We sell steering servos to one of the big makers of ready-to-run 1/10 cars, and every spring they open the price again. I want our own standard-size analog servo for them, which we can also sell for model aircraft and small robots. Plan on 200,000 a year. It has to leave our factory at under 3.50 dollars, or next year's talks eat the margin.

It needs 6.7 kg cm (0.66 N m) and 60 degrees in 0.14 s at 6 V, and it has to run from 4.8 V too. On the car that's 33 N at the end of their 20 mm steering arm, for a second or so; a third of that can last. Receivers send 50 Hz pulses of 1 to 2 ms, centre 1.52, and the robot people stretch them to get 180 degrees in all. Cars get dusty and reach 60 C in the sun; waterproof isn't needed. Keep it under 50 g without the horn. Put a general-purpose horn in the bag, with rod holes out to 15 mm at least.

It goes from above, lead already on, into their existing tray: 1.5 mm sheet, cut-out 41 x 21 mm, fixings through 4.5 mm rubber bushes on 49.5 x 10 mm. The shaft's axis sits 10.2 mm from the middle of the fixings, at the lead end, and the shaft ends about 17 mm above the tray. No more than 30 mm may hang below. The shaft has the usual 25-tooth spline, 5.9 mm across, with a 3 mm screw. We have our own assembly and board line, and die casters, stampers, moulders, sintering shops, turners, gear cutters, spring makers and the usual catalogue houses all within a day's drive.

## Design

The output has to turn at 71 rpm (60 degrees in 0.14 s) and stall at 0.66 N m. The arm also pulls the shaft sideways with 0.66/0.020 = 33 N. The cut-out sets the case: I make it 40.7 x 20.5 mm, which leaves 0.15 mm at each end and 0.25 mm at each side. With 1.1 mm walls the inside is 18.3 mm wide.

**Getting 219 to 1 through a 21 mm slot**

That width takes a brushed motor 16 mm across. A 17 mm long one gives 5.3 mN m at stall and 17,500 rpm free on 6 V. With 0.9 efficiency in each of four stages, torque asks for a ratio of at least 0.66/(0.0053 x 0.656) = 190, and speed allows at most 17,500/71 = 246. I settle between them: 51/9 x 49/12 x 36/10 x 42/16 = 219.

Three stages would save a gear, but at 6.0 each the last wheel needs 54 teeth even on a 9-tooth pinion. At module 0.4 that is 21.6 mm on the pitch circle, wider than the cut-out. Easing the last stage to 4 pushes the others to 7.4, or 67 teeth and 20 mm at module 0.3. So it is four, and the largest wheel is 17.5 mm across.

The motor could lie along the case, but its first stage would then be a crown gear that needs setting in two directions. Standing shaft up under a deck, it leaves every axis parallel and every mesh a plain spur pair. The first and third gears share a centre pin, 11.6 mm from the output; the second turns on an end pin 9.3 mm further on. That end pin lands almost over the motor shaft. Moving it sideways is no way out, because a 15.3 mm wheel has only 1.5 mm a side. Instead a dome on the deck bridges the motor pinion and carries the pin, and the second gear is a hollow hat over the dome.

**Plastic teeth at stall**

Steel gears would survive crashes better. The four gears hold about 1.9 cm3, though, which is 15 g in steel against under 3 g in plastic. That takes the servo past 50 g, and the price is against it too. Moulded gears come out finished, so plastic it is wherever the teeth allow.

The worst teeth are on the third gear's wheel. They take 0.66/(2.625 x 0.9)/0.0073 = 38 N over a 2.2 mm face. Loaded at the pitch point, 0.55 mm above a foot 0.77 mm thick, the bending stress is 6 x 38 x 0.55/(2.2 x 0.77²) = 96 MPa. Acetal yields at 65 to 70, and 30 % glass-filled nylon at about 110 when conditioned, but at 60 C that falls to about 45 and 80. So this gear is sintered steel, good for over 200 hot or cold, though about 2.5 g heavier and dearer. The output wheel carries 0.66/0.0084 = 79 N, but over 3.6 mm and on a 0.93 mm foot: 59 MPa, or 70 at the highest point where one tooth carries alone. The second gear's wheel takes 11.5 N over 1.2 mm, 0.41 mm above a 0.62 mm foot: 61 MPa. Hot acetal would fail in both, so they are glass-filled nylon. The first gear's wheel takes only 3.1 N over 0.8 mm, 0.47 mm above a 0.52 mm foot. That is 40 MPa, but its pinion takes the 11.5 N, at worst 0.30 mm above a 0.55 mm foot: 57 MPa. It is drawn in acetal and must change to glass-filled nylon. In the last two stages I use 25 and 28 degree flanks for thick roots. The motor pinion has only 0.375 mm between bore and tooth root, so it is hobbed brass, pressed on a knurl.

Acetal grows more than the case. At 60 C an acetal output wheel would gain about 0.025 mm in radius on its centres, which takes 2 x 0.025 x tan 28° = 0.027 mm of backlash; in the case's own nylon it grows with the case. That mesh still starts with 0.07 mm, because its steep flanks lose the most when the centres come out close: 0.05 mm takes 2 x 0.05 x tan 28° = 0.053 mm. The others start with 0.04, of which the acetal first wheel takes 2 x 0.023 x tan 20° = 0.017 mm when hot.

**Holding the shaft**

Plain bores would be cheaper than ball bearings. The bearing centres are 7.0 mm apart and the shaft ends 6.25 mm above the upper one, so the arm, pulling there, puts 33 x 13.25/7 = 62.5 N on the upper and 29.5 N on the lower. Rubbing at 3 mm radius with a friction of 0.2, that costs 92 x 0.2 x 3 = 55 N mm. After lead and bridge losses I expect 0.72 N m from the motor, and 0.68 once the board's fuse has taken its share, so in plain bores the arm's pull alone would eat more than twice the spare. Two 6 x 10 x 2.5 mm ball bearings stay in. Both are pressed to the output gear and slide at their other rings, so at nominal sizes the case closes without forcing a bearing home.

I considered a case split lengthwise, but it would cut every bearing seat and pin socket in two. I split it flat into three instead: a bottom cover, a middle case with the deck, and a top case. Each gear axis then has its ends in just two mouldings. Eight crush ribs centre the top on the middle's lip. All three are glass-filled nylon from straight-pull moulds. Four 2 x 32 mm screws run from the cover up into the top, with 6.4 mm in the pilot holes. The tabs are 2.7 mm thick. A pull across the case gives 33 x 16.9/10 = 56 N over the bush spacing, 28 N at each end, which bends a tab root to about 11 MPa.

The train asks a lot of its tools: bores and pin sockets within 0.035 mm each way, bearing seats within 0.05. A gate scar may stand 0.5 mm proud, so each one near a moving face gets a groove, a well or an offset to run in.

**Knowing the angle, and getting the lead out**

A potentiometer geared off to one side would add its own backlash to every reading. I hang it under the deck on the output's axis, with its shaft passing up through the hollow post of the lower bearing. Four small ribs in the gear's slot grip its flats without play. It has 220 degrees of travel, and a lug on the output gear meets stops in the top case at 100 degrees each way, so the track is never overrun.

One board lies under the motor with 1.0 mm of air. It carries an analog servo chip and an H-bridge rated above 2 A, for the motor's 1.8 A at stall. A jammed motor makes 6 x 1.8 = 11 W of heat, so a resettable fuse feeds the bridge. It is sized to pass 1.8 A for a second or so at 60 C, and a third of that for good. With 0.2 ohm at most, on the 3.5 of motor, lead and bridge, it takes the stall torque from 0.72 to 0.72 x 3.5/3.7 = 0.68 N m. Whether it trips on a cold jam is to be tested, above all at 4.8 V, where only 4.8/3.7 = 1.3 A flows; if it doesn't, the board needs a timed cut-off. Motor tags and potentiometer pins are soldered straight into it, so the lead's cores are the only wires inside. The lead leaves low in the end wall through a soft grommet that does not stick out, so that the servo can tilt into the tray lead first.

**Assembly**

Pins go into the deck, then motor and potentiometer from below. The first gear, second gear, output with its lower bearing, third gear and upper bearing go on from above, with the gears greased and the potentiometer backed from below, and the top case closes them. The board goes in from below with the lead and is soldered. The output is trimmed to zero at 1,520 microseconds before the cover and screws go on. For service, taking off the horn and undoing the four screws lets the top case lift off the gears.

**What holds and what is thin**

- Torque: the motor gives about 0.68 N m through the fuse, against 0.66, which is too close to call on an assumed efficiency. At 0.66 and room temperature the teeth hold at nominal centres, with 70 MPa in nylon good for 110 and 57 in acetal good for 65, and at the widest I expect only the nylon to keep something in hand. To be tested, and stall is for moments only.
- Speed: 17,500/219 = 80 rpm is 60 degrees in 0.125 s at 6 V, and I expect about 0.13 s with the gears' drag. To be tested.
- 4.8 V: it runs, at about 0.55 N m and 0.16 s.
- A third of the load, lasting: up to 23 MPa in the nylon of the second and output gears, 19 in the acetal first gear and 32 in the steel third gear. Their fatigue life when hot has yet to be worked out. Motor heat is to be tested.
- Tray: the fixings, the axis at 10.2 mm and the spline are met. From the tabs' underside the shaft rises 16.9 mm, against about 17, and 26.5 mm hangs below, against 30. Tilting in needs an estimated 40.9 of the 41 mm, to be worked out with tolerances and tried on a real tray.
- Mass: about 46 g without the horn, against 50, with bought parts estimated. To be weighed.
- Travel: the stops leave room for 180 degrees with 10 to spare at each end. That the circuit reaches it on stretched pulses is to be tested.
- Pulses: the circuit is laid out for them. The chip's pin order must be checked against its data sheet, and the feedback's sign and dead band on the first sample.
- Horn: met, holes out to 17 mm.
- 60 C and dust: at nominal centres, backlash remains when hot, and the nylon teeth hold at stall, yielding at about 80 MPa against 70. The acetal first gear fails, near 45 against 57, hence its change to nylon. At the widest the nylon may reach yield, which must be worked out before release. Torque is missed: the winding gains 16 %, or 0.5 ohm, which leaves 0.68 x 3.7/4.2 = 0.60 N m, so a stronger motor is needed. Hot tooth strength is still to be tested, and so is dust, since the joints are lipped but nothing is sealed.
- 200,000 a year: moulded, sintered, hobbed, die-cut and catalogue pieces suit it.
- 3.50 dollars: not costed; quotes have to be added up before release. Moulded gears, straight-pull moulds, a single board and catalogue bearings serve it; the steel gear and the fuse work against it.

Three weak spots remain, all open. There is no clutch, so a hard knock on the horn can strip teeth and cost a car its steering. That need is missed: cars need a sprung servo saver as steering arm, which holds 0.66 N m and gives before the teeth do. Its spring has to be worked out, and agreed with the car maker, whose arm it replaces. The model doesn't have it; release for cars waits for it, as no car should run without one. With the motor held, the output rocks by an estimated 1.3 degrees; the car maker must be asked if that will do. And even with the moulds held to those limits, I expect about 3 % of a lot to run rough at the motor pinion, so its centres need closer limits, or every servo a running check.

design.py (build123d, millimetres) builds the pieces and their assembly, and ends with product, the parts list, where each made piece names the folder of its shop programs. Part 1 of 2:

FILE: design.py
"""Standard-size analog servo: brushed motor, four spur stages, two ball bearings, potentiometer feedback."""

import math
from collections import namedtuple

from build123d import *


# ---- Case, outside
case_l, case_w, case_h = 40.7, 20.5, 39.5
corner_r, edge_r, blend_r = 0.8, 0.3, 0.2
wall_draft, steep_draft = 0.5, 1.0
cover_z, lower_seam_z, seam_z = 2.0, 5.6, 26.5
shoulder_z, step_z, plateau_z, ring_z = 35.6, 36.2, 37.6, 38.5
seam_chamfer = 0.1
panel_w, panel_t = 17.4, 0.15  # raised end panels of the middle case
body_l = case_l - 2 * panel_t
top_w = 20.3
cover_l, cover_w = 40.3, 20.3
plateau_w, plateau_chamfer, plateau_blend_r = 19.0, 0.9, 0.6
step_x, step_r, slope_x = -19.5, 0.5, -15.6
ring_d, top_ring_d, shaft_hole_d = 14.0, 11.3, 6.5
label_x, label_l, label_w, label_r, label_t = -4.9, 15.4, 14.8, 1.3, 0.2
label_recess, label_gap = 0.1, 0.1

# ---- Mounting tabs: standard servo pattern, 49.5 x 10
tab_l, tab_w, tab_t, tab_r = 54.5, 18.8, 2.7, 0.9
mount_l, mount_w, mount_d, mount_slot = 49.5, 10.0, 4.5, 2.7
gusset_t, gusset_h = 1.3, 1.2

# ---- Case, inside
wall, top_wall, roof_t, rib_t, inside_r = 1.1, 1.0, 1.2, 0.9, 0.4
fit, mould_play, lead_in = 0.05, 0.1, 0.2  # clearance at the ends of small parts, and play a side where moulded faces stay clear; chamfer at seats
snug, crush = 0.01, 0.02  # a side: play at the motor's and the potentiometer's pilots; squeeze on locating ribs
register_l, register_x, register_y = 1.0, 13.0, 5.0  # ribs that centre the top case on the lip
lip_l, lip_w, lip_r, lip_t = 39.2, 19.1, 0.5, 0.4
deck_z, lip_z, cover_lip_z = 26.9, 27.3, 6.2
deck_t = 1.3
dimple_at, dimple_d, dimple_depth = (7.7, -5.8), 2.4, 0.3
seat_z = 24.5  # motor and potentiometer bear here
screw_l, screw_w = 36.0, 16.0
screw_hole_d, screw_pilot_d, screw_boss_r = 2.3, 1.7, 2.1
screw_waist_z = 21.0  # the two core pins of each long hole meet here
screw_pilot_z, pot_pilot_z = 34.4, 26.0  # floors of the pilot holes
ledge_xs, ledge_y = (-4.9, 13.0), 7.9  # ribs that hold the board
cradle_y, roof_x = 6.6, -13.9  # edge of the ribs beside the motor; end of the high roof
stop_l, stop_t, stop_z, brace_r, brace_l, brace_t = 4.8, 1.6, 33.5, 7.2, 1.9, 1.2

# ---- Gear train: 51/9 x 49/12 x 36/10 x 42/16 = 219 : 1
# Thickness is the tooth's on its pitch circle; the meshes have 0.04 to 0.07 of backlash, most at the output, whose steep flanks lose the most when the centres come out close.
# The last two stages have steep flanks, and the nylon tooth is the thicker of each pair, against the third gear's steel.
Teeth = namedtuple("Teeth", "count module pressure_angle thickness root_d tip_d")
motor_pinion, wheel_1 = Teeth(9, 0.3, 20, 0.57, 2.25, 3.55), Teeth(51, 0.3, 20, 0.33, 14.25, 15.6)
pinion_1, wheel_2 = Teeth(12, 0.3, 20, 0.55, 3.15, 4.45), Teeth(49, 0.3, 20, 0.47, 14.0, 15.3)
pinion_2, wheel_3 = Teeth(10, 0.4, 25, 0.84, 3.35, 5.15), Teeth(36, 0.4, 25, 0.47, 13.3, 15.1)
pinion_3, output_wheel = Teeth(16, 0.4, 28, 0.59, 5.55, 7.2), Teeth(42, 0.4, 28, 0.6, 15.85, 17.5)
output_x = 10.2
centre_x = output_x - 11.6
end_x = centre_x - 9.3
motor_x = centre_x - 9.0
end_float, collar_h = 0.15, 0.2  # axial play of the gears; collars that they ride on
gear_1_z, wheel_1_t, gear_1_h = deck_z + collar_h, 0.8, 2.5
gear_2_z, wheel_2_t, drum_h, gear_2_h = 28.15, 1.2, 5.0, 7.45
drum_d, drum_wall, drum_roof = 9.6, 0.95, 1.2
gear_3_z, wheel_3_t, gear_3_h = gear_1_z + gear_1_h, 2.2, 6.0
pin_d, pin_top_z, centre_pin_l, end_pin_l = 1.5, 36.9, 11.8, 7.8  # DIN 5402 needle rollers
pin_bore_d, pin_press_d, pin_socket_d, pin_boss_d, pin_lead_in = 1.55, 1.49, 1.54, 3.6, 0.1
dome_d, dome_ceiling_z, scallop_r = 7.0, 28.4, wheel_1.tip_d / 2 + 0.15
scar_h = 0.5  # the most that a pin gate's scar stands proud
scar_room = scar_h + mould_play
dome_z = gear_2_z + drum_h - drum_roof - scar_room
pinion_z, pinion_h = 26.0, 2.2
gate_1_r, gate_2_r, gates, well_d = 2.3, 5.3, 3, 1.9  # rings of pin gates under gears 1 and 2; wells for the latter
# The tools are tuned to hold the train's seats and bores: bands each way on their sizes, and zones for their axes
pin_band, pilot_band, seat_band, centre_zone, axis_zone = 0.035, 0.04, 0.05, 0.1, 0.11

# ---- Output shaft and its bearings, MR106
bearing_bore, bearing_d, bearing_t = 6.0, 10.0, 2.5
bearing_press, race_t, ball_d, balls = 0.02, 0.55, 1.2, 10
ball_circle_r = (bearing_bore + bearing_d) / 4
lower_bearing_z, upper_bearing_z, bearing_float = 28.9, 35.9, 0.1
abutment_d, relief_d, relief_t = 6.8, 8.4, 0.2
bearing_boss_d = 12.2
output_wheel_z, output_wheel_t = gear_3_z, 3.6
lug_w, lug_r, lug_h = 3.0, 7.7, 2.3
travel, stop_angle = 90, 100  # each way: the widest command, and the hard stops beyond it
# Standard 25-tooth servo spline
spline_teeth, spline_d, spline_root_d, spline_top_z, spline_nose_r = 25, 5.9, 5.4, 43.4, 0.9
horn_pilot_d, horn_pilot_depth = 2.4, 8.0

# ---- Motor
motor_d, motor_l, motor_boss_d, motor_boss_h = 16.0, 17.0, 4.5, 1.2
motor_shaft_d, knurl_d, knurl_l, knurl_land, knurl_ridges = 1.5, 1.58, 1.6, 0.05, 8  # a straight knurl carries the pinion
peg_x, peg_d, peg_l = -5.5, 1.4, 1.6  # a peg of the deck enters the one hole in the motor's face, and so fixes its polarity
motor_screw_pitch, motor_screw_hole_d, motor_thread_l = 11.0, 1.8, 2.5
motor_screw_z, motor_spot_d, motor_pad_w = 26.5, 3.5, 4.0
can_t, bell_t, magnet_bore, magnet_l, magnet_z = 0.5, 2.0, 11.2, 9.5, -2.6
armature_d, armature_l, armature_z, armature_slot, commutator_d = 10.6, 8.0, -3.4, 1.2, 3.2
tag_pitch, tag_w, tag_t, tag_l = 11.0, 1.2, 0.3, 2.8

# ---- Potentiometer
pot_w, pot_h, pot_bush_d, pot_bush_h, pot_seat_d = 11.0, 5.0, 5.0, 1.0, 7.6
pot_corner, wiper_d, wiper_t = 1.2, 8.4, 1.4
pot_shaft_d, pot_flats, pot_key_l = 3.0, 2.0, 2.8
key_rib_x, key_rib_r, key_crush = 0.7, 0.25, 0.04  # four ribs in the output gear's slot grip the flats
pot_ear_x, pot_ear_t, pot_boss_d = -7.9, 1.5, 4.3
pot_pin_pitch, pot_pin_y, pot_pin_w, pot_pin_l = 2.5, 5.0, 0.7, 14.8
pot_leg_w, pot_leg_t, pot_leg_l = 7.0, 1.0, 12.0  # a leg of the housing keeps the long pins straight
cheek_l, cheek_z = 7.0, 22.5  # walls of the middle case that hold the body square
pot_ear_z = seat_z - pot_h

# ---- Board: the chip stands on its upper side, the other parts face the bottom cover
board_x0, board_x1, board_w, board_t = -18.6, 16.9, 17.4, 0.8
board_notch_x, board_notch_y, board_notch_r = 15.4, 5.4, 1.2
board_boss_hole_d, tag_hole_d, wire_hole_d, pot_hole_d = 4.8, 1.5, 0.8, 1.0
board_gap = 1.0  # air between its copper and the motor, whose tags take up any error in length before they are soldered
board_z = seat_z - motor_l - board_gap
lead_pads = [(13.6, y) for y in (-1.0, 1.0, 3.0)]
pot_pads = [(output_x + k * pot_pin_pitch, pot_pin_y) for k in (-1, 0, 1)]

# ---- Lead, grommet and plug
# The grommet lies low and flush with the end wall, so that the servo tilts into a cut-out of 41 x 21 in a 1.5 tray
core_d = 1.2
floor_z = cover_z + wall
notch_w, notch_h = 6.0, cover_lip_z - floor_z
lead_z = floor_z + notch_h / 2
flange_w, flange_t, neck_l = 8.0, 1.8, wall
grommet_x = cover_l / 2 - neck_l
squeeze, lead_grip = 0.6, 0.1  # the case screws squeeze the grommet, whose passage is already tight on the lead
jaw_t, jaw_y, backstop_h = 0.8, 1.5, 0.7  # ribs above the grommet and behind it
lead_rise = ((29.5, 6.2, 0.4, 0), (35, 9.1, 0.6, 10), (41, 12.4, 0.45, 35), (48, 14.6, 0.2, 30))  # x, z, slope, twist
coil_x, coil_r, coil_pitch, coil_turns = 56.0, 7.2, 6.5, 4.5
plug_l, plug_w, plug_t, plug_pitch = 14.2, 7.9, 2.7, 2.54  # JR socket for 0.64 square pins
contact_w, contact_l, contact_bore, plug_nose, plug_mouth, plug_bevel = 1.7, 9.0, 0.7, 0.8, 1.0, 0.4
latch_x, latch_l, latch_window_l, latch_depth, latch_slit, latch_sink = -9.0, 2.4, 1.8, 0.7, 0.3, 0.15
plug_at = (coil_x - 8, -coil_pitch * coil_turns, 0)

# ---- Horn, supplied loose
horn_holes, horn_hole_d = (7.7, 10.8, 13.9, 17.0), 1.5
horn_tip_r, horn_waist, horn_waist_r, horn_t = 1.9, 4.2, 1.5, 2.3
horn_hub_d, horn_hub_h, horn_socket_h, horn_web_t = 8.6, 3.3, 3.4, 1.1
horn_collar_d, horn_collar_h, horn_recess_d, horn_screw_hole_d = 7.3, 0.9, 6.0, 3.2
horn_groove_d, horn_groove_h = 8.9, 0.5
horn_grip = 0.015  # a side: the socket is tight on the spline
horn_at, horn_screw_at = (18, 27), (2, 27)

# ---- Screws: thread, length, head across, head height
Screw = namedtuple("Screw", "d length head_d head_h")
case_screw, pot_screw = Screw(2, 32, 4.2, 1.7), Screw(2, 6, 3.8, 1.6)
motor_screw, horn_screw = Screw(1.6, 4, 3.2, 1.3), Screw(3, 8, 5.6, 2.4)

slope = math.tan(math.radians(wall_draft))
UP = (Align.CENTER, Align.CENTER, Align.MIN)
DOWN = (Align.CENTER, Align.CENTER, Align.MAX)
screw_places = [(i * screw_l / 2, j * screw_w / 2) for i in (-1, 1) for j in (-1, 1)]
motor_screw_places = [(motor_x, j * motor_screw_pitch / 2) for j in (-1, 1)]


def level(z):
    return Plane.XY.offset(z)


def edges_at(part, z):
    """The edges that lie flat at height z."""
    return part.edges().filter_by(lambda e: abs(e.bounding_box().min.Z - z) + abs(e.bounding_box().max.Z - z) < 1e-3)


def polar(r, angle):
    return (r * math.cos(angle), r * math.sin(angle))


def drafted(outline, z0, z1, angle, end_r=0.0):
    """The outline at z0, carried up or down to z1 and narrowing by the draft angle; end_r rounds its far edges."""
    with BuildPart() as prism:
        extrude(level(z0) * outline, abs(z1 - z0), dir=(0, 0, z1 - z0))
        sides = prism.faces().filter_by(Plane.XY, reverse=True)
        draft(sides, Plane((0, 0, z0), z_dir=(0, 0, z1 - z0)), angle)
        if end_r:
            fillet(edges_at(prism, z1), end_r)
    return prism.part


def gear_outline(teeth, gap_at_left=False):
    """Involute teeth with round roots. A tooth points along +x, or a gap along -x."""
    z, m, pressure_angle, thickness, root_d, tip_d = teeth
    alpha, half_pitch = math.radians(pressure_angle), math.pi / z
    pitch_r, root_r = m * z / 2, root_d / 2
    base_r, foot_r = pitch_r * math.cos(alpha), root_r + 0.2 * m
    start_r = base_r if base_r > foot_r else foot_r
    flank = []
    for k in range(5):
        r = start_r + (tip_d / 2 - start_r) * (k / 4) ** 1.5
        roll = math.acos(min(base_r / r, 1))
        flank.append((r, thickness / (2 * pitch_r) + math.tan(alpha) - alpha - math.tan(roll) + roll))
    foot = flank[0][1]
    with BuildSketch() as outline:
        with BuildLine():
            for k in range(z):
                mid = 2 * k * half_pitch + (math.pi + half_pitch if gap_at_left else 0)
                for side in (-1, 1):
                    Spline([polar(r, mid + side * half) for r, half in flank])
                    if start_r > foot_r:
                        Line(polar(foot_r, mid + side * foot), polar(start_r, mid + side * foot))
                ThreePointArc(*[polar(tip_d / 2, mid + side * flank[-1][1]) for side in (-1, 0, 1)])
                ThreePointArc(polar(foot_r, mid + foot), polar(root_r, mid + half_pitch),
                              polar(foot_r, mid + 2 * half_pitch - foot))
        make_face()
    return outline.sketch


def spline_outline(play=0.0):
    """The 25 serrations of the output shaft, grown by play a side."""
    pitch = 2 * math.pi / spline_teeth
    tip_r, root_r = spline_d / 2 + play, spline_root_d / 2 + play
    tooth = ((root_r, -0.4), (tip_r, -0.12), (tip_r, 0.12), (root_r, 0.4))
    with BuildSketch() as outline:
        Polygon(*[polar(r, (k + part) * pitch) for k in range(spline_teeth) for r, part in tooth], align=None)
    return outline.sketch


def room_outline(length, width):
    """The room in a case piece, with a screw boss left in each corner."""
    with BuildSketch() as room:
        Rectangle(length, width)
        with GridLocations(length, width, 2, 2):
            RectangleRounded(length - screw_l + 2 * screw_boss_r, width - screw_w + 2 * screw_boss_r, screw_boss_r, mode=Mode.SUBTRACT)
        fillet(room.vertices().filter_by(lambda v: max(abs(v.X) - length / 2, abs(v.Y) - width / 2) > -1e-3), inside_r + blend_r)
    return room.sketch


def plateau_outline(x0, width, r):
    """Square at x0, round about the output."""
    with BuildSketch() as outline:
        with BuildLine():
            FilletPolyline((output_x, width / 2), (x0, width / 2), (x0, -width / 2), (output_x, -width / 2), radius=r)
            ThreePointArc((output_x, -width / 2), (output_x + width / 2, 0), (output_x, width / 2))
        make_face()
    return outline.sketch


def pot_key_outline(play=0.0):
    """The potentiometer's shaft end with its two flats, grown by play a side."""
    with BuildSketch() as key:
        Circle(pot_shaft_d / 2 + play)
        Rectangle(2 * pot_shaft_d, pot_flats + 2 * play, mode=Mode.INTERSECT)
    return key.sketch


def pilot_hole(depth):
    """For a thread-forming screw that enters from below."""
    with BuildPart() as hole:
        Cone(screw_pilot_d / 2, screw_pilot_d / 2 - slope * depth, depth, align=UP)
        Cone(screw_pilot_d / 2 + lead_in, screw_pilot_d / 2 - fit, 2 * lead_in, align=UP)
    return hole.part


def top_case_skin():
    tab_z = seam_z + tab_t
    with BuildPart() as skin:
        # Mounting tabs with open holes
        with BuildSketch(level(seam_z)):
            RectangleRounded(tab_l, tab_w, tab_r)
        extrude(amount=tab_t, taper=steep_draft)
        with BuildSketch(level(seam_z)):
            with GridLocations(mount_l, mount_w, 2, 2):
                Circle(mount_d / 2)
            with GridLocations(tab_l, mount_w, 2, 2):
                Rectangle(tab_l - mount_l, mount_slot)
        extrude(amount=tab_t, mode=Mode.SUBTRACT)
        fillet(edges_at(skin, tab_z), blend_r)
        # Gear housing
        with BuildSketch(level(seam_z)):
            RectangleRounded(body_l, top_w, corner_r)
        extrude(amount=shoulder_z - seam_z, taper=wall_draft)
        fillet(edges_at(skin, shoulder_z), edge_r)
        fillet(edges_at(skin, tab_z).filter_by(Axis.Y).filter_by(lambda e: abs(e.center().X) < case_l / 2), blend_r)
        # Sloping gussets on the tabs
        with BuildSketch(Plane.XZ):
            root_x = body_l / 2 - edge_r
            Polygon((root_x, tab_z), (tab_l / 2 - edge_r, tab_z), (root_x, tab_z + gusset_h), align=None)
            mirror(about=Plane.YZ)
        extrude(amount=gusset_t / 2, both=True)
        # Chamfered plateau, sloping down to a low step at the label end
        add(drafted(plateau_outline(step_x, plateau_w, step_r), shoulder_z, plateau_z, steep_draft))
        with BuildSketch(Plane.XZ):
            Polygon((-case_l / 2, step_z), (slope_x, step_z), (slope_x + case_h - step_z, case_h), (-case_l / 2, case_h), align=None)
        extrude(amount=case_w / 2, both=True, mode=Mode.SUBTRACT)
        chamfer(edges_at(skin, plateau_z).sort_by(Axis.X)[1:], plateau_chamfer)
        fillet(edges_at(skin, plateau_z), plateau_blend_r)
        fillet(edges_at(skin, step_z).filter_by(lambda e: e.center().X < slope_x - 0.1), blend_r)
        # Two rings round the output
        for d, z0, z1 in ((ring_d, plateau_z, ring_z), (top_ring_d, ring_z, case_h)):
            with BuildSketch(level(z0)):
                with Locations((output_x, 0)):
                    Circle(d / 2)
            extrude(amount=z1 - z0, taper=3 * steep_draft)
            fillet(edges_at(skin, z1), edge_r)
            fillet(edges_at(skin, z0).filter_by(GeomType.CIRCLE).filter_by(lambda e: abs(e.radius - d / 2) < 0.01), blend_r)
        # Recess for the label
        with BuildSketch(level(plateau_z)):
            with Locations((label_x, 0)):
                RectangleRounded(label_l + 2 * label_gap, label_w + 2 * label_gap, label_r + label_gap)
        extrude(amount=-label_recess, mode=Mode.SUBTRACT)
    return skin.part


def make_top_case():
    ceiling_z, roof_z = shoulder_z - wall, plateau_z - roof_t
    thrust_z, seat_top_z = gear_3_z + gear_3_h + end_float, upper_bearing_z + bearing_t + bearing_float
    with BuildPart() as top:
        add(top_case_skin())
        # Gear room, following the shoulder, step and plateau
        add(drafted(room_outline(body_l - 2 * top_wall, top_w - 2 * top_wall), seam_z, ceiling_z, wall_draft, inside_r), mode=Mode.SUBTRACT)
        add(drafted(plateau_outline(roof_x, plateau_w - 2 * wall, corner_r), ceiling_z - inside_r, roof_z, 3 * steep_draft, inside_r), mode=Mode.SUBTRACT)
        with BuildSketch(mode=Mode.PRIVATE) as under_step:
            with Locations((slope_x, 0)):
                RectangleRounded(2 * (slope_x - step_x - wall), screw_w - 2 * screw_boss_r - wall, corner_r)
        add(drafted(under_step.sketch, ceiling_z, step_z - wall, 3 * steep_draft, inside_r), mode=Mode.SUBTRACT)
        # Rebate for the lip of the middle case; eight crush ribs centre it, and so line up both bearings and the pins' sockets
        with BuildSketch(level(seam_z)):
            RectangleRounded(lip_l + 2 * mould_play, lip_w + 2 * mould_play, lip_r + mould_play)
            with GridLocations(2 * register_x, lip_w - 2 * crush + register_l, 2, 2):
                Rectangle(register_l, register_l, mode=Mode.SUBTRACT)
            with GridLocations(lip_l - 2 * crush + register_l, 2 * register_y, 2, 2):
                Rectangle(register_l, register_l, mode=Mode.SUBTRACT)
        extrude(amount=lip_z - seam_z, mode=Mode.SUBTRACT)
        # Feet under the screw bosses stand on the deck, so that the screws clamp solid plastic
        with BuildSketch(level(lip_z)):
            with Locations(*screw_places):
                Circle(screw_boss_r - mould_play)
                Circle(screw_hole_d / 2, mode=Mode.SUBTRACT)
            Rectangle(screw_l, screw_w, mode=Mode.INTERSECT)
        extrude(amount=deck_z - lip_z)
        # Two braced ribs that run into the side walls and stop the output gear's lug
        with BuildSketch(level(stop_z)):
            with Locations(Pos(output_x, 0) * Rot(0, 0, stop_angle)):
                with Locations((bearing_d / 2, lug_w / 2)):
                    Rectangle(stop_l, stop_t, align=Align.MIN)
                with Locations((brace_r, lug_w / 2 + stop_t)):
                    Rectangle(brace_t, brace_l, align=(Align.CENTER, Align.MIN))
            mirror(about=Plane.XZ)
        extrude(amount=roof_z + 0.1 - stop_z, dir=(0, 0, 1), taper=-wall_draft)
        # Seat of the upper bearing, relieved over the inner ring
        with Locations((output_x, 0, upper_bearing_z)):
            Cylinder(bearing_boss_d / 2, plateau_z - upper_bearing_z, align=UP)
        with BuildSketch(Plane.XZ.shift_origin((output_x, 0, 0))):
            seat_r = bearing_d / 2 + bearing_press / 2
            Polygon((0, stop_z), (seat_r + lead_in + 0.1, stop_z), (seat_r + lead_in, upper_bearing_z), (seat_r, upper_bearing_z + lead_in),
                    (seat_r, seat_top_z), (relief_d / 2, seat_top_z), (relief_d / 2, seat_top_z + relief_t),
                    (shaft_hole_d / 2, seat_top_z + relief_t), (shaft_hole_d / 2, case_h), (0, case_h), align=None)
        revolve(axis=Axis((output_x, 0, 0), (0, 0, 1)), mode=Mode.SUBTRACT)
        # Sockets for the two gear pins
        with Locations((centre_x, 0, thrust_z), (end_x, 0, thrust_z)):
            Cone(pin_boss_d / 2, pin_boss_d / 2 + 0.1, roof_z - thrust_z, align=UP)
            Cylinder(pin_socket_d / 2, pin_top_z + fit - thrust_z, align=UP, mode=Mode.SUBTRACT)
            Cone(pin_socket_d / 2 + pin_lead_in, pin_socket_d / 2, pin_lead_in, align=UP, mode=Mode.SUBTRACT)
        # Pilot holes for the case screws
        with Locations(*[(x, y, lip_z) for x, y in screw_places]):
            add(pilot_hole(screw_pilot_z - lip_z), mode=Mode.SUBTRACT)
    return top.part


def middle_case_skin():
    with BuildPart() as skin:
        with BuildSketch(level(lower_seam_z)):
            RectangleRounded(body_l, case_w, corner_r)
        extrude(amount=seam_z - lower_seam_z, taper=wall_draft)
        # Raised end panels
        with BuildSketch(level(lower_seam_z)):
            Rectangle(case_l, panel_w)
        extrude(amount=seam_z - lower_seam_z, taper=wall_draft)
        # The seam is a fine groove
        chamfer(edges_at(skin, seam_z).filter_by(lambda e: abs(e.center().Y) > lip_w / 2), seam_chamfer)
        # Stepped lip round the gear deck
        with BuildSketch(level(seam_z)):
            RectangleRounded(lip_l, lip_w, lip_r)
        extrude(amount=lip_z - seam_z)
        fillet(edges_at(skin, lip_z), blend_r)
        with BuildSketch(level(deck_z)):
            RectangleRounded(lip_l - 2 * lip_t, lip_w - 2 * lip_t, lip_r)
        extrude(amount=lip_z - deck_z, mode=Mode.SUBTRACT)
    return skin.part


def pinion_room():
    """The pilot for the motor's boss, running on up into the dome."""
    height = dome_ceiling_z - seat_z
    with BuildPart() as room:
        with Locations((motor_x, 0, seat_z)):
            Cone(motor_boss_d / 2 + 2 * snug, motor_boss_d / 2 + 2 * snug - slope * height, height, align=UP)
    return room.part


def make_middle_case():
    under_z, pot_boss_x = deck_z - deck_t, output_x + pot_ear_x
    with BuildPart() as middle:
        add(middle_case_skin())
        # Room for motor, potentiometer and board
        add(drafted(room_outline(body_l - 2 * wall, case_w - 2 * wall), lower_seam_z, under_z, wall_draft, inside_r), mode=Mode.SUBTRACT)
        # Rebate for the lip of the bottom cover
        with BuildSketch(level(lower_seam_z)):
            RectangleRounded(lip_l + 2 * mould_play, lip_w + 2 * mould_play, lip_r + mould_play)
        extrude(amount=cover_lip_z - lower_seam_z, mode=Mode.SUBTRACT)
        # Ribs down to the board; the first pair also guides the motor in
        for x, y in zip(ledge_xs, (cradle_y, ledge_y)):
            rib_w = case_w / 2 - wall + 0.2 - y
            with BuildSketch(level(board_z)):
                with Locations((x, y + rib_w / 2), (x, -y - rib_w / 2)):
                    Rectangle(rib_t, rib_w)
            extrude(amount=under_z - board_z, taper=-wall_draft)
        # Two ribs on the end wall press on the grommet
        with BuildSketch(level(cover_lip_z)):
            with Locations((grommet_x - flange_t, -jaw_y), (grommet_x - flange_t, jaw_y)):
                Rectangle(flange_t + edge_r, jaw_t, align=(Align.MIN, Align.CENTER))
        extrude(amount=under_z - cover_lip_z, taper=-wall_draft)
        # Motor pad, pin boss and potentiometer seat under the deck, tied by ribs
        with BuildSketch(level(under_z)):
            with Locations((motor_x, 0)):
                SlotCenterToCenter(motor_screw_pitch, motor_pad_w, rotation=90)
                Circle(dome_d / 2)
            with Locations(((motor_x + peg_x + centre_x) / 2, 0)):
                SlotCenterToCenter(centre_x - motor_x - peg_x, 2 * peg_d)
            with Locations((centre_x, 0)):
                Circle(pin_boss_d / 2)
            with Locations((output_x, 0)):
                Circle(pot_seat_d / 2)
                Rectangle(rib_t, case_w - 2 * wall)
            with Locations(((centre_x + output_x) / 2, 0)):
                Rectangle(output_x - centre_x, rib_t)
        extrude(amount=seat_z - under_z)
        # Peg that clocks the motor
        with Locations((motor_x + peg_x, 0, seat_z)):
            Cone(peg_d / 2 - lead_in, peg_d / 2, peg_l, align=DOWN)
        # Two cheeks grip the potentiometer's flanks
        with BuildSketch(Plane.YZ.offset(output_x)):
            y = pot_w / 2 - crush
            Polygon((y, under_z), (y, cheek_z + edge_r), (y + edge_r, cheek_z), (y + rib_t, cheek_z), (y + rib_t + mould_play, under_z), align=None)
            mirror(about=Plane.YZ)
        extrude(amount=cheek_l / 2, both=True)
        # Boss for the potentiometer's screw
        with Locations((pot_boss_x, 0, pot_ear_z + pot_ear_t)):
            Cone(pot_boss_d / 2 - 0.1, pot_boss_d / 2, under_z - pot_ear_z - pot_ear_t, align=UP)
            add(pilot_hole(pot_pilot_z - pot_ear_z - pot_ear_t), mode=Mode.SUBTRACT)
        # Dome over the motor pinion; gear 2 rides on its top
        with Locations((end_x, 0, deck_z)):
            Cone(dome_d / 2, dome_d / 2 - 0.08, dome_z - deck_z, align=UP)
        fillet(edges_at(middle, dome_z), blend_r)
        # Its side is scalloped from top to foot, so that gear 1 drops straight onto its pin
        with Locations((centre_x, 0, deck_z)):
            Cone(scallop_r, scallop_r + slope * (dome_z - deck_z), dome_z - deck_z, align=UP, mode=Mode.SUBTRACT)
            Cylinder(pin_boss_d / 2, collar_h, align=UP)
        add(pinion_room(), mode=Mode.SUBTRACT)
        # Groove round the collar, in which the gate scars of gear 1 run
        with BuildSketch(level(deck_z)):
            with Locations((centre_x, 0)):
                Circle(2 * gate_1_r - pin_boss_d / 2)
                Circle(pin_boss_d / 2, mode=Mode.SUBTRACT)
        extrude(amount=collar_h - scar_room, mode=Mode.SUBTRACT)
        # Dimple beside the output post
        with Locations((*dimple_at, deck_z)):
            Cone(dimple_d / 2 - dimple_depth, dimple_d / 2, dimple_depth, align=DOWN, mode=Mode.SUBTRACT)
        # Blind push fits for the gear pins
        for x, top_z, length in ((centre_x, gear_1_z, centre_pin_l), (end_x, dome_z, end_pin_l)):
            with Locations((x, 0, top_z)):
                Cylinder(pin_press_d / 2, top_z - pin_top_z + length, align=DOWN, mode=Mode.SUBTRACT)
                Cone(pin_press_d / 2, pin_press_d / 2 + pin_lead_in, pin_lead_in, align=DOWN, mode=Mode.SUBTRACT)
        # Hollow post for the lower bearing, with the potentiometer's pilot beneath
        post_z = lower_bearing_z + bearing_t - relief_t
        with Locations((output_x, 0, deck_z)):
            Cylinder(abutment_d / 2, lower_bearing_z - deck_z, align=UP)
            Cylinder((bearing_bore - bearing_press) / 2, post_z - deck_z, align=UP)
        chamfer(edges_at(middle, post_z), lead_in)
        with Locations((output_x, 0, seat_z)):
            Cylinder(pot_bush_d / 2 + snug, under_z - seat_z, align=UP, mode=Mode.SUBTRACT)
            Cone(pot_shaft_d / 2 + 0.3, pot_shaft_d / 2 + 0.2, post_z - seat_z, align=UP, mode=Mode.SUBTRACT)
        # Motor screws, in spot faces
        with Locations(*[(x, y, deck_z) for x, y in motor_screw_places]):
            CounterBoreHole(motor_screw_hole_d / 2, motor_spot_d / 2, deck_z - motor_screw_z, deck_z - seat_z)
        # Case screws
        with Locations(*[(x, y, screw_waist_z) for x, y in screw_places]):
            up, down = lip_z - screw_waist_z, screw_waist_z - cover_lip_z
            Cone(screw_hole_d / 2, screw_hole_d / 2 + slope * up, up, align=UP, mode=Mode.SUBTRACT)
            Cone(screw_hole_d / 2 + slope * down, screw_hole_d / 2, down, align=DOWN, mode=Mode.SUBTRACT)
        # The skirt is notched for the grommet
        with Locations((case_l / 2, 0, lead_z)):
            Box(4 * wall, notch_w, notch_h, mode=Mode.SUBTRACT)
    return middle.part


def make_bottom_cover():
    with BuildPart() as cover:
        with BuildSketch(mode=Mode.PRIVATE) as outline:
            RectangleRounded(cover_l, cover_w, corner_r)
        add(drafted(outline.sketch, lower_seam_z, cover_z, wall_draft, blend_r))
        chamfer(edges_at(cover, lower_seam_z), seam_chamfer)
        # Lip that enters the middle case
        with BuildSketch(level(lower_seam_z)):
            RectangleRounded(lip_l, lip_w, lip_r)
        extrude(amount=cover_lip_z - lower_seam_z)
        chamfer(edges_at(cover, cover_lip_z), seam_chamfer)
        add(drafted(room_outline(cover_l - 2 * wall, cover_w - 2 * wall), cover_lip_z, floor_z, steep_draft, inside_r), mode=Mode.SUBTRACT)
        # Ribs under the board's edges
        rib_w = cover_w / 2 - wall + 0.2 - ledge_y
        with BuildSketch(level(floor_z)):
            with Locations(*[(x, j * (ledge_y + rib_w / 2)) for x in ledge_xs for j in (-1, 1)]):
                Rectangle(rib_t + 0.1, rib_w)
        extrude(amount=board_z - board_t - floor_z, taper=steep_draft)
        # Pads under the screw heads
        with Locations(*[(x, y, case_screw.head_h) for x, y in screw_places]):
            Cylinder(screw_boss_r - edge_r, cover_z - case_screw.head_h, align=UP)
            Cylinder(screw_hole_d / 2, cover_lip_z, align=UP, mode=Mode.SUBTRACT)
        # Notch for the grommet, and a low rib that keeps it from being pushed in
        with Locations((case_l / 2, 0, lead_z)):
            Box(4 * wall, notch_w, notch_h, mode=Mode.SUBTRACT)
        with Locations((grommet_x - flange_t - mould_play - jaw_t / 2, 0, floor_z)):
            Box(jaw_t, notch_w, backstop_h, align=UP)
    return cover.part


def make_label():
    with BuildPart() as label:
        with BuildSketch():
            RectangleRounded(label_l, label_w, label_r)
        extrude(amount=label_t)
    return label.part


def make_motor_pinion():
    with BuildPart() as pinion:
        extrude(gear_outline(motor_pinion), pinion_h, dir=(0, 0, 1))
        # Drilled to the shaft's size: only the knurl's ridges cut into the brass, so that the thin hub is not stretched
        Cylinder(motor_shaft_d / 2, pinion_h, align=UP, mode=Mode.SUBTRACT)
        Cone(motor_shaft_d / 2 + fit, motor_shaft_d / 2, fit, align=UP, mode=Mode.SUBTRACT)
    return pinion.part


def make_gear_1():
    with BuildPart() as gear:
        extrude(gear_outline(wheel_1, gap_at_left=True), wheel_1_t, dir=(0, 0, 1))
        extrude(level(wheel_1_t) * gear_outline(pinion_1, gap_at_left=True), gear_1_h - wheel_1_t, dir=(0, 0, 1))
        Cylinder(pin_bore_d / 2, gear_1_h, align=UP, mode=Mode.SUBTRACT)
        Cone(pin_bore_d / 2 + lead_in, pin_bore_d / 2, lead_in, align=UP, mode=Mode.SUBTRACT)
    return gear.part


def make_gear_2():
    with BuildPart() as gear:
        extrude(gear_outline(wheel_2), wheel_2_t, dir=(0, 0, 1))
        # Hollow drum that covers the dome
        with BuildSketch(level(wheel_2_t)):
            Circle(drum_d / 2)
        extrude(amount=drum_h - wheel_2_t, taper=steep_draft)
        fillet(edges_at(gear, drum_h), 2 * edge_r)
        fillet(edges_at(gear, wheel_2_t).filter_by(lambda e: e.length > drum_d), edge_r)
        with BuildSketch():
            Circle(drum_d / 2 - drum_wall)
        extrude(amount=drum_h - drum_roof, taper=steep_draft, mode=Mode.SUBTRACT)
        fillet(edges_at(gear, drum_h - drum_roof), edge_r)
        extrude(level(drum_h) * gear_outline(pinion_2), gear_2_h - drum_h, dir=(0, 0, 1))
        # Wells sink the gate scars, which pass over gear 1 and the motor screws
        with PolarLocations(gate_2_r, gates):
            Cone(well_d / 2, well_d / 2 - mould_play, scar_h, align=UP, mode=Mode.SUBTRACT)
        # A collar rides on the dome, clear of its gate scar
        with Locations((0, 0, dome_z - gear_2_z)):
            Cylinder(pin_boss_d / 2, scar_room, align=UP)
            Cylinder(pin_bore_d / 2, gear_2_h, align=UP, mode=Mode.SUBTRACT)
            Cone(pin_bore_d / 2 + lead_in, pin_bore_d / 2, lead_in, align=UP, mode=Mode.SUBTRACT)
    return gear.part


def make_gear_3():
    with BuildPart() as gear:
        extrude(gear_outline(pinion_3), gear_3_h - wheel_3_t, dir=(0, 0, 1))
        extrude(level(gear_3_h - wheel_3_t) * gear_outline(wheel_3, gap_at_left=True), wheel_3_t, dir=(0, 0, 1))
        Cylinder(pin_bore_d / 2, gear_3_h, align=UP, mode=Mode.SUBTRACT)
        Cone(pin_bore_d / 2 + lead_in, pin_bore_d / 2, lead_in, align=UP, mode=Mode.SUBTRACT)
    return gear.part


def make_output_gear():
    face_z, recess_z = output_wheel_z + output_wheel_t, lower_bearing_z + bearing_t
    spline_z = upper_bearing_z + bearing_t + relief_t
    with BuildPart() as gear:
        # Spline with a rounded nose
        with Locations((0, 0, spline_z)):
            Cylinder(spline_d / 2 + 0.02, spline_top_z - spline_z, align=UP)
        fillet(edges_at(gear, spline_top_z), spline_nose_r)
        extrude(level(spline_z) * spline_outline(), spline_top_z - spline_z, dir=(0, 0, 1), mode=Mode.INTERSECT)
        # Journal and shoulder for the upper bearing
        with Locations((0, 0, face_z)):
            Cylinder((bearing_bore + bearing_press) / 2, spline_z - face_z, align=UP)
            Cone(abutment_d / 2 + 0.05, abutment_d / 2, upper_bearing_z - face_z, align=UP)
            # Stop lug
            Box(lug_r, lug_w, lug_h, align=(Align.MIN, Align.CENTER, Align.MIN))
        extrude(level(output_wheel_z) * gear_outline(output_wheel, gap_at_left=True), output_wheel_t, dir=(0, 0, 1))
        # Seat of the lower bearing, relieved over the inner ring
        with Locations((0, 0, lower_bearing_z)):
            seat_r = (bearing_d - bearing_press) / 2
            Cylinder(bearing_boss_d / 2, output_wheel_z - lower_bearing_z, align=UP)
            Cylinder(seat_r, bearing_t, align=UP, mode=Mode.SUBTRACT)
            Cone(seat_r + lead_in, seat_r, lead_in, align=UP, mode=Mode.SUBTRACT)
            Cylinder(relief_d / 2, bearing_t + relief_t, align=UP, mode=Mode.SUBTRACT)
        # Slot that turns the potentiometer: four crush ribs grip its flats without play, behind a funnel
        with BuildSketch(level(recess_z)):
            add(pot_key_outline(mould_play))
            with GridLocations(2 * key_rib_x, pot_flats + 2 * (key_rib_r - key_crush), 2, 2):
                Circle(key_rib_r, mode=Mode.SUBTRACT)
        extrude(amount=pot_key_l + 2 * end_float, mode=Mode.SUBTRACT)
        with Locations((0, 0, recess_z + relief_t)):
            Cone(pot_shaft_d / 2 + lead_in, pot_flats / 2, 2 * edge_r, align=UP, mode=Mode.SUBTRACT)
        # Pilot hole for the horn screw
        with Locations((0, 0, spline_top_z)):
            Cone(horn_pilot_d / 2 - 0.08, horn_pilot_d / 2, horn_pilot_depth, align=DOWN, mode=Mode.SUBTRACT)
            Cone(horn_pilot_d / 2 - 0.1, horn_pilot_d / 2 + edge_r, 2 * lead_in, align=DOWN, mode=Mode.SUBTRACT)
    return gear.part


def make_horn():
    plate_z, reach = horn_hub_h + horn_t, horn_holes[-1]
    # Each arm's flank runs from the waist to its tangent on the round tip
    run = (reach - horn_waist, horn_waist)
    lean = math.atan2(run[1], run[0]) - math.asin(horn_tip_r / math.hypot(*run))
    tip_x, tip_y = reach + horn_tip_r * math.sin(lean), horn_tip_r * math.cos(lean)
    with BuildPart() as horn:
        with BuildSketch(level(horn_hub_h)) as star:
            with BuildLine():
                with BuildLine(mode=Mode.PRIVATE) as arm:
                    Line((horn_waist, -horn_waist), (tip_x, -tip_y))
                    ThreePointArc((tip_x, -tip_y), (reach + horn_tip_r, 0), (tip_x, tip_y))
                    Line((tip_x, tip_y), (horn_waist, horn_waist))
                for k in range(4):
                    add(arm.line.rotate(Axis.Z, 90 * k))
            make_face()
            fillet(star.vertices().sort_by_distance((0, 0, 0))[:4], horn_waist_r)
        extrude(amount=horn_t)
        fillet(edges_at(horn, plate_z), edge_r)
        # Hub, and collar round the screw's recess, standing in a shallow groove
        Cone(horn_hub_d / 2 - 0.06, horn_hub_d / 2, horn_hub_h, align=UP)
        with Locations((0, 0, plate_z)):
            Cone(horn_groove_d / 2 - lead_in, horn_groove_d / 2, horn_groove_h, align=DOWN, mode=Mode.SUBTRACT)
            Cylinder(horn_collar_d / 2, horn_groove_h, align=DOWN)
            Cylinder(horn_collar_d / 2, horn_collar_h, align=UP)
        with Locations((0, 0, horn_socket_h + horn_web_t)):
            Cylinder(horn_recess_d / 2, plate_z, align=UP, mode=Mode.SUBTRACT)
        # Socket for the 25-tooth spline
        extrude(spline_outline(-horn_grip), horn_socket_h, dir=(0, 0, 1), mode=Mode.SUBTRACT)
        Cone(spline_d / 2 + lead_in, spline_root_d / 2 - 0.05, 0.5, align=UP, mode=Mode.SUBTRACT)
        Cylinder(horn_screw_hole_d / 2, plate_z, align=UP, mode=Mode.SUBTRACT)
        for r in horn_holes:
            with PolarLocations(r, 4):
                Cylinder(horn_hole_d / 2, plate_z, align=UP, mode=Mode.SUBTRACT)
    return horn.part


def passage_outline():
    """The lead's way through the grommet."""
    with BuildSketch() as passage:
        SlotOverall(3 * core_d - lead_grip, core_d - lead_grip)
    return passage.sketch


def make_grommet():
    """Along x, as moulded; its flange bears on the inside of the end wall at x = 0"""
    with BuildPart() as grommet:
        with BuildSketch(Plane.YZ):
            RectangleRounded(flange_w, notch_h + squeeze, corner_r / 2)
        extrude(amount=-flange_t)
        with BuildSketch(Plane.YZ):
            Rectangle(notch_w, notch_h + squeeze)
        extrude(amount=neck_l)
        extrude(Plane.YZ.offset(neck_l) * passage_outline(), -neck_l - flange_t, mode=Mode.SUBTRACT)
    return grommet.part


def board_outline():
    with BuildSketch() as outline:
        with Locations(((board_x0 + board_x1) / 2, 0)):
            Rectangle(board_x1 - board_x0, board_w)
        with GridLocations(case_l, case_w, 2, 2):
            RectangleRounded(case_l - 2 * board_notch_x, case_w - 2 * board_notch_y, board_notch_r, mode=Mode.SUBTRACT)
        with Locations((motor_x, 0)):
            Circle(board_boss_hole_d / 2, mode=Mode.SUBTRACT)
    return outline.sketch


def make_board():
    """The bare board, small parts on top; it goes in upside down"""
    with BuildPart() as board:
        extrude(board_outline(), board_t, dir=(0, 0, 1))
        with Locations((motor_x, -tag_pitch / 2), (motor_x, tag_pitch / 2)):
            Cylinder(tag_hole_d / 2, board_t, align=UP, mode=Mode.SUBTRACT)
        for pads, hole_d in ((lead_pads, wire_hole_d), (pot_pads, pot_hole_d)):
            with Locations(*[(x, -y) for x, y in pads]):
                Cylinder(hole_d / 2, board_t, align=UP, mode=Mode.SUBTRACT)
    return board.part


def make_motor_stator():
    """Can, two magnets, end bell and solder tags; the face is at z = 0"""
    with BuildPart() as stator:
        Cylinder(motor_d / 2, motor_l, align=DOWN)
        fillet(edges_at(stator, 0), 2 * edge_r)
        with Locations((0, 0, motor_boss_h)):
            Cylinder(motor_boss_d / 2, motor_l + 2 * motor_boss_h, align=DOWN)
        chamfer(edges_at(stator, motor_boss_h) + edges_at(stator, -motor_l - motor_boss_h), edge_r)
        with Locations((0, 0, magnet_z)):
            Cylinder(magnet_bore / 2, magnet_l, align=DOWN, mode=Mode.SUBTRACT)
        with Locations((0, 0, bell_t - motor_l)):
            Cylinder(motor_d / 2 - can_t, motor_l - bell_t - magnet_l + magnet_z, align=UP, mode=Mode.SUBTRACT)
        with Locations((0, 0, motor_boss_h)):
            Cylinder(motor_shaft_d / 2 + 0.02, motor_l + motor_boss_h, align=DOWN, mode=Mode.SUBTRACT)
        with GridLocations(0, motor_screw_pitch, 1, 2):
            Cylinder(motor_screw.d / 2, motor_thread_l, align=DOWN, mode=Mode.SUBTRACT)
        with Locations((peg_x, 0, 0)):
            Cylinder(peg_d / 2 + mould_play, peg_l + edge_r, align=DOWN, mode=Mode.SUBTRACT)
        with Locations((0, -tag_pitch / 2, -motor_l), (0, tag_pitch / 2, -motor_l)):
            Box(tag_w, tag_t, tag_l, align=DOWN)
    return stator.part


def make_motor_rotor():
    """Shaft with a straight knurl near its end, three-slot armature and commutator"""
    tip_z = pinion_z + pinion_h - seat_z
    with BuildPart() as rotor:
        with BuildSketch(level(armature_z)):
            Circle(armature_d / 2)
            with PolarLocations(armature_d / 2, 3):
                Rectangle(armature_d / 2, armature_slot, mode=Mode.SUBTRACT)
        extrude(amount=-armature_l)
        with Locations((0, 0, magnet_z - fit)):
            Cylinder(commutator_d / 2, motor_l - bell_t + magnet_z - 2 * fit, align=DOWN)
        with Locations((0, 0, end_float - motor_l)):
            Cylinder(motor_shaft_d / 2, motor_l - end_float + tip_z, align=UP)
        chamfer(edges_at(rotor, tip_z), lead_in)
        with BuildSketch(level(tip_z - pinion_h)):
            with PolarLocations(motor_shaft_d / 2, knurl_ridges):
                Rectangle(motor_shaft_d / 2, knurl_land)
            Circle(knurl_d / 2, mode=Mode.INTERSECT)
        extrude(amount=knurl_l)
    return rotor.part


def make_potentiometer():
    """Housing with pilot bush, screw ear and three long pins that reach the board; the face is at z = 0"""
    with BuildPart() as pot:
        Box(pot_w, pot_w, pot_h, align=DOWN)
        chamfer(pot.edges().filter_by(Axis.Z), pot_corner)
        Cylinder(pot_bush_d / 2, pot_bush_h, align=UP)
        chamfer(edges_at(pot, pot_bush_h), edge_r)
        with BuildSketch(level(-pot_h)):
            with Locations((pot_ear_x / 2, 0)):
                SlotCenterToCenter(-pot_ear_x, pot_boss_d)
            with Locations((pot_ear_x, 0)):
                Circle(screw_hole_d / 2, mode=Mode.SUBTRACT)
        extrude(amount=pot_ear_t)
        with Locations((0, 0, -pot_h / 2)):
            Cylinder(wiper_d / 2 + edge_r, wiper_t + 2 * fit, mode=Mode.SUBTRACT)
            Cylinder(pot_shaft_d / 2 + 0.02, pot_h, align=UP, mode=Mode.SUBTRACT)
        with Locations((0, pot_pin_y, -pot_h)):
            Box(pot_leg_w, pot_leg_t, pot_leg_l, align=DOWN)
            with GridLocations(pot_pin_pitch, 0, 3, 1):
                Box(pot_pin_w, tag_t, pot_pin_l, align=DOWN)
    return pot.part

def make_potentiometer_shaft():
    """Flatted shaft with the wiper's carrier"""
    key_z = lower_bearing_z + bearing_t - seat_z
    with BuildPart() as shaft:
        with Locations((0, 0, -pot_h / 2)):
            Cylinder(wiper_d / 2, wiper_t)
            Cylinder(pot_shaft_d / 2, key_z - end_float + pot_h / 2, align=UP)
        extrude(pot_key_outline(), key_z + pot_key_l, dir=(0, 0, 1))
        chamfer(edges_at(shaft, key_z + pot_key_l), edge_r)
    return shaft.part


def make_inner_ring():
    with BuildPart() as ring:
        Cylinder(bearing_bore / 2 + race_t, bearing_t, align=UP)
        Cylinder(bearing_bore / 2, bearing_t, align=UP, mode=Mode.SUBTRACT)
        chamfer(ring.edges().filter_by(GeomType.CIRCLE).group_by(SortBy.RADIUS)[0], 0.1)
        with Locations((0, 0, bearing_t / 2)):
            Torus(ball_circle_r, ball_d / 2 + 0.01, mode=Mode.SUBTRACT)
    return ring.part


def make_outer_ring():
    with BuildPart() as ring:
        Cylinder(bearing_d / 2, bearing_t, align=UP)
        chamfer(ring.edges().filter_by(GeomType.CIRCLE), 0.1)
        Cylinder(bearing_d / 2 - race_t, bearing_t, align=UP, mode=Mode.SUBTRACT)
        with Locations((0, 0, bearing_t / 2)):
            with PolarLocations(ball_circle_r, balls):
                Sphere(ball_d / 2)
        with BuildSketch(level(bearing_t / 2 + ball_d / 4)):
            Circle(ball_circle_r + ball_d / 4)
            Circle(ball_circle_r - ball_d / 4, mode=Mode.SUBTRACT)
        extrude(amount=ball_d / 2)
    return ring.part


def make_pin(length):
    with BuildPart() as pin:
        Cylinder(pin_d / 2, length, align=UP)
        chamfer(pin.edges().filter_by(GeomType.CIRCLE), pin_lead_in)
    return pin.part


def make_screw(size):
    """Pan head with a cross recess, and a blunt tip."""
    d, length, head_d, head_h = size
    with BuildPart() as screw:
        Cylinder(head_d / 2, head_h, align=UP)
        fillet(edges_at(screw, head_h), 0.45 * head_h)
        point_r, point_l = 0.38 * d, 0.12 * d
        Cylinder(d / 2, length - point_l, align=DOWN)
        with Locations((0, 0, -length)):
            Cone(point_r, d / 2, point_l, align=UP)
        with BuildSketch(level(head_h)):
            Rectangle(0.55 * head_d, 0.13 * head_d)
            Rectangle(0.13 * head_d, 0.55 * head_d)
        extrude(amount=-0.6 * head_h, mode=Mode.SUBTRACT)
    return screw.part


def make_plug_housing():
    """The lead enters at x = 0; the mouth faces -x."""
    with BuildPart() as plug:
        Box(plug_l, plug_w, plug_t, align=(Align.MAX, Align.CENTER, Align.MIN))
        # Two bevels key the plug
        chamfer(plug.edges().filter_by(Axis.X).group_by(Axis.Z)[0], plug_bevel)
        with Locations(*[(0, k * plug_pitch, plug_t / 2) for k in (-1, 0, 1)]):
            Box(plug_l - plug_nose, contact_w, contact_w, align=(Align.MAX, Align.CENTER, Align.CENTER), mode=Mode.SUBTRACT)
            Box(plug_l, plug_mouth, plug_mouth, align=(Align.MAX, Align.CENTER, Align.CENTER), mode=Mode.SUBTRACT)
        # Window, and three latch tongues in a sunk field
        with Locations((latch_x + latch_l / 2, 0, plug_t)):
            Box(latch_l + 2 * latch_slit, plug_w, latch_sink, align=DOWN, mode=Mode.SUBTRACT)
        with Locations((latch_x - latch_window_l / 2, 0, plug_t)):
            Box(latch_window_l, plug_w, latch_depth, align=DOWN, mode=Mode.SUBTRACT)
        with Locations(*[(latch_x + latch_l / 2, k * plug_pitch + j * contact_w / 2, plug_t) for k in (-1, 0, 1) for j in (-1, 1)]):
            Box(latch_l, latch_slit, latch_depth, align=DOWN, mode=Mode.SUBTRACT)
    return plug.part


def make_plug_contact():
    with BuildPart() as contact:
        Box(contact_l, contact_w, contact_w, align=(Align.MIN, Align.CENTER, Align.CENTER))
        Box(contact_l - 2, contact_bore, contact_bore, align=(Align.MIN, Align.CENTER, Align.CENTER), mode=Mode.SUBTRACT)
    return contact.part


def lead_core(k):
    """Points along one core of the flat lead (k = -1, 0, 1), from its pad through the grommet and a coil to its contact."""
    y, along = k * core_d, (1, 0, 0)
    way = [((*lead_pads[k + 1], board_z - board_t - core_d / 2), along), ((grommet_x - flange_t, y, lead_z), along),
           ((case_l / 2 + core_d, y, lead_z), along)]
    for x, z, climb, twist in lead_rise:
        across, up = polar(y, math.radians(twist))
        lean = math.atan(climb)
        way.append(((x - up * math.sin(lean), across, z + up * math.cos(lean)), (1, 0, climb)))
    for n in range(round(8 * coil_turns)):
        s, c = math.sin(n * math.pi / 4), math.cos(n * math.pi / 4)
        way.append(((coil_x + coil_r * s, y - coil_pitch * n / 8, coil_r * (1 + c) + core_d),
                    (c, -coil_pitch / (2 * math.pi * coil_r) * (n > 0), -s)))
    for x in (0, plug_nose + contact_l - plug_l):
        way.append(((plug_at[0] + x, plug_at[1] + k * plug_pitch, plug_t / 2), (-1, 0, 0)))
    return [["case", point, heading] for point, heading in way]


if __name__ == "__main__":
    inner_ring, outer_ring, contact = make_inner_ring(), make_outer_ring(), make_plug_contact()
    long_screw, short_screw = make_screw(case_screw), make_screw(motor_screw)
    flip = Rot(180, 0, 0)
    assembly = Compound(children=[
        Location() * make_middle_case(),  # Middle case-1
        Location() * make_top_case(),  # Top case-1
        Location() * make_bottom_cover(),  # Bottom cover-1
        Pos(label_x, 0, plateau_z - label_recess) * make_label(),  # Label-1
        *[Pos(x, y, case_screw.head_h) * flip * long_screw for x, y in screw_places],  # Case screw
        Pos(motor_x, 0, seat_z) * make_motor_stator(),  # Motor stator-1
        Pos(motor_x, 0, seat_z) * make_motor_rotor(),  # Motor rotor-1
        *[Pos(x, y, motor_screw_z) * short_screw for x, y in motor_screw_places],  # Motor screw
        Pos(motor_x, 0, pinion_z) * make_motor_pinion(),  # Motor pinion-1
        Pos(centre_x, 0, pin_top_z - centre_pin_l) * make_pin(centre_pin_l),  # Centre pin-1
        Pos(end_x, 0, pin_top_z - end_pin_l) * make_pin(end_pin_l),  # End pin-1
        Pos(centre_x, 0, gear_1_z) * make_gear_1(),  # First gear-1
        Pos(end_x, 0, gear_2_z) * make_gear_2(),  # Second gear-1
        Pos(centre_x, 0, gear_3_z) * make_gear_3(),  # Third gear-1
        Pos(output_x, 0, 0) * make_output_gear(),  # Output gear-1
        *[Pos(output_x, 0, z) * inner_ring for z in (lower_bearing_z, upper_bearing_z)],  # Bearing inner ring
        *[Pos(output_x, 0, z) * outer_ring for z in (lower_bearing_z, upper_bearing_z)],  # Bearing outer ring
        Pos(output_x, 0, seat_z) * make_potentiometer(),  # Potentiometer-1
        Pos(output_x, 0, seat_z) * make_potentiometer_shaft(),  # Potentiometer shaft-1
        Pos(output_x + pot_ear_x, 0, pot_ear_z) * flip * make_screw(pot_screw),  # Potentiometer screw-1
        Pos(0, 0, board_z) * flip * make_board(),  # Control board-1
        Pos(grommet_x, 0, lead_z) * make_grommet(),  # Grommet-1
        Pos(*plug_at) * make_plug_housing(),  # Plug housing-1
        *[Pos(*plug_at) * Pos(plug_nose - plug_l, k * plug_pitch, plug_t / 2) * contact for k in (-1, 0, 1)],  # Plug contact
        Pos(*horn_at) * Rot(0, 0, 45) * make_horn(),  # Horn-1
        Pos(*horn_screw_at, horn_screw.head_h) * flip * make_screw(horn_screw),  # Horn screw-1
    ])

    def hinge(name, x, z):
        return {"name": name, "type": "hinge", "on": "case", "moves": name, "at": [x, 0, z], "axis": [0, 0, 1]}

    def mesh(follows, drive, pinion, wheel, between):
        return {"follows": follows, "drive": drive, "ratio": -wheel.count / pinion.count, "between": between}

    def thread_forming(size, pitch):
        return {"bought": f"thread-forming screw for plastics {size.d} x {size.length}, pan head {size.head_d}", "material": "steel",
                "finish": "blackened steel", "threads": [{"male": True, "d": size.d, "pitch": -pitch, "from": [0, 0, 0], "to": [0, 0, -size.length]}]}

    def needle_roller(length):
        return {"bought": f"needle roller DIN 5402 {pin_d} x {length}, hardened and ground", "material": "bearing steel 100Cr6", "finish": "steel"}

    def banded(at, band):
        return {"at": at, "size": [-band, band]}

    def placed(at, band, zone=axis_zone):
        return {**banded(at, band), "position": zone}

    on_post = [output_x - (bearing_bore - bearing_press) / 2, 0, lower_bearing_z + bearing_t / 2]
    in_upper_seat = [output_x - (bearing_d + bearing_press) / 2, 0, upper_bearing_z + bearing_t / 2]
    in_deck_socket, in_dome_socket = [centre_x, pin_press_d / 2, deck_z - deck_t], [end_x, pin_press_d / 2, dome_z - pin_d]
    over_centre_pin, over_end_pin = [[x, pin_socket_d / 2, pin_top_z - pin_d / 2] for x in (centre_x, end_x)]
    above, below = [0, 0, 1], [0, 0, -1]
    case_screws = [f"Case screw-{k}" for k in (1, 2, 3, 4)]
    motor_name = "brushed DC motor 16 x 17, 6 V, 17500 rpm, 5.3 mN m and 1.8 A at stall, knurled 1.5 shaft"
    pot_name = "rotary potentiometer 5 kOhm, 220 degrees, with long board pins"
    bearing_name = "ball bearing MR106, 6 x 10 x 2.5"
    lead_name = "servo lead 3 x 26 AWG with JR plug, 3 A"
    black = "#242527 plastic"

    product = {
        "name": "Standard analog hobby servo, 6.7 kg cm",
        "yearly": 200000,
        "pieces": {
            "Middle case": {"folder": "middle_case", "material": "PA6-GF30", "finish": black},
            "Top case": {"folder": "top_case", "material": "PA6-GF30", "finish": black},
            "Bottom cover": {"folder": "bottom_cover", "material": "PA6-GF30", "finish": black},
            "Label": {"folder": "label", "material": "PET", "finish": "#d9dadc plastic"},
            "Motor pinion": {"folder": "motor_pinion", "material": "brass C360", "finish": "brass"},
            "First gear": {"folder": "first_gear", "material": "acetal (POM)", "finish": "white plastic"},
            "Second gear": {"folder": "second_gear", "material": "PA6-GF30", "finish": "#dcd9b0 plastic"},
            "Third gear": {"folder": "third_gear", "material": "sintered steel", "finish": "steel"},
            "Output gear": {"folder": "output_gear", "material": "PA6-GF30", "finish": "#dcd9b0 plastic"},
            "Control board": {"folder": "control_board", "material": "FR4", "finish": "green plastic"},
            "Grommet": {"folder": "grommet", "material": "TPE", "finish": "black rubber"},
            "Horn": {"folder": "horn", "material": "PA6", "finish": black},
            "Case screw": thread_forming(case_screw, 0.8),
            "Potentiometer screw": thread_forming(pot_screw, 0.8),
            "Horn screw": thread_forming(horn_screw, 1.3),
            "Motor screw": {"bought": "ISO7045 M1.6x4"},  # with a locking patch on the thread
            "Centre pin": needle_roller(centre_pin_l),
            "End pin": needle_roller(end_pin_l),
            "Motor stator": {"bought": motor_name, "material": "steel", "finish": "zinc steel", "grams": 12,
                             "threads": [{"male": False, "d": motor_screw.d, "pitch": 0.35, "from": [0, y, 0], "to": [0, y, -motor_thread_l]}
                                         for _, y in motor_screw_places]},
            "Motor rotor": {"bought": motor_name, "material": "steel", "finish": "steel", "grams": 5},
            "Potentiometer": {"bought": pot_name, "finish": "black plastic", "grams": 1.2},
            "Potentiometer shaft": {"bought": pot_name, "finish": "black plastic", "grams": 0.3},
            "Bearing inner ring": {"bought": bearing_name, "material": "bearing steel 100Cr6", "finish": "steel", "grams": 0.2},
            "Bearing outer ring": {"bought": bearing_name, "material": "bearing steel 100Cr6", "finish": "steel", "grams": 0.4},
            "Plug housing": {"bought": lead_name, "finish": "black plastic", "grams": 0.3},
            "Plug contact": {"bought": lead_name, "material": "brass", "finish": "brass", "grams": 0.1},
        },
        "bodies": {
            "case": ["Middle case-1"],
            "output": ["Output gear-1", "Bearing outer ring-1", "Bearing inner ring-2", "Potentiometer shaft-1"],
            "third gear": ["Third gear-1"],
            "second gear": ["Second gear-1"],
            "first gear": ["First gear-1"],
            "rotor": ["Motor rotor-1", "Motor pinion-1"],
        },
        "joins": [
            ["Motor pinion-1", "Motor rotor-1", "press"],
            # The next four are push fits that only locate; blind sockets and shoulders keep pins and bearings in
            ["Centre pin-1", "Middle case-1", "press"],
            ["End pin-1", "Middle case-1", "press"],
            ["Bearing outer ring-1", "Output gear-1", "press"],
            ["Bearing inner ring-2", "Output gear-1", "press"],
            ["Control board-1", "Motor stator-1", "solder"],
            ["Control board-1", "Potentiometer-1", "solder"],
            ["Label-1", "Top case-1", "glue"],
        ],
        "joints": [
            {**hinge("output", output_x, upper_bearing_z), "range": [-stop_angle, stop_angle]},
            hinge("third gear", centre_x, gear_3_z),
            hinge("second gear", end_x, dome_z),
            hinge("first gear", centre_x, gear_1_z),
            hinge("rotor", motor_x, seat_z),
        ],
        "stops": [{"joint": "output", "at": end, "between": ["Output gear-1", "Top case-1"]} for end in (-stop_angle, stop_angle)],
        "couples": [
            mesh("third gear", "output", pinion_3, output_wheel, ["Third gear-1", "Output gear-1"]),
            mesh("second gear", "third gear", pinion_2, wheel_3, ["Second gear-1", "Third gear-1"]),
            mesh("first gear", "second gear", pinion_1, wheel_2, ["First gear-1", "Second gear-1"]),
            mesh("rotor", "first gear", motor_pinion, wheel_1, ["Motor pinion-1", "First gear-1"]),
        ],
        # After lead, fuse, bridge and four stages of 0.9, the motor gives 0.68 N m and 60 degrees in 0.13 s at 6 V, 0.55 N m and 0.16 s at 4.8 V.
        "drives": [{"joint": "output", "by": ["Motor stator-1", "Motor rotor-1"], "rated": 0.22, "peak": 0.66, "speed": 428, "brake": False}],
        "tools": [{"on": "Output gear-1", "at": [output_x, 0, spline_top_z], "payload_kg": 3.35}],
        # Supply: 4.8 to 6 V from the receiver, 1.8 A at stall; red core to J1.2, brown core (ground) to J1.1.
        # Command: 50 Hz, 1 to 2 ms for 90 degrees, wider for 180; orange core to J1.3 and the servo chip U1, an M51660L.
        # Motor: H-bridge Q1 to Q4, over 2 A, fed through the resettable fuse F1, which passes 0.6 A for good at 60 C and has 0.2 ohm at most.
        # Resistors keep the bridge off without pulses; the motor's two tags are soldered into the board at M1.
        # Potentiometer: 2.45 V, 0.4 mA from the chip's regulator; its three pins are soldered into the board at RV1.
        "cables": [{"d": core_d, "finish": colour, "through": lead_core(k)}
                   for k, colour in ((-1, "#7a4038 plastic"), (0, "#e8392c plastic"), (1, "#f7a928 plastic"))],
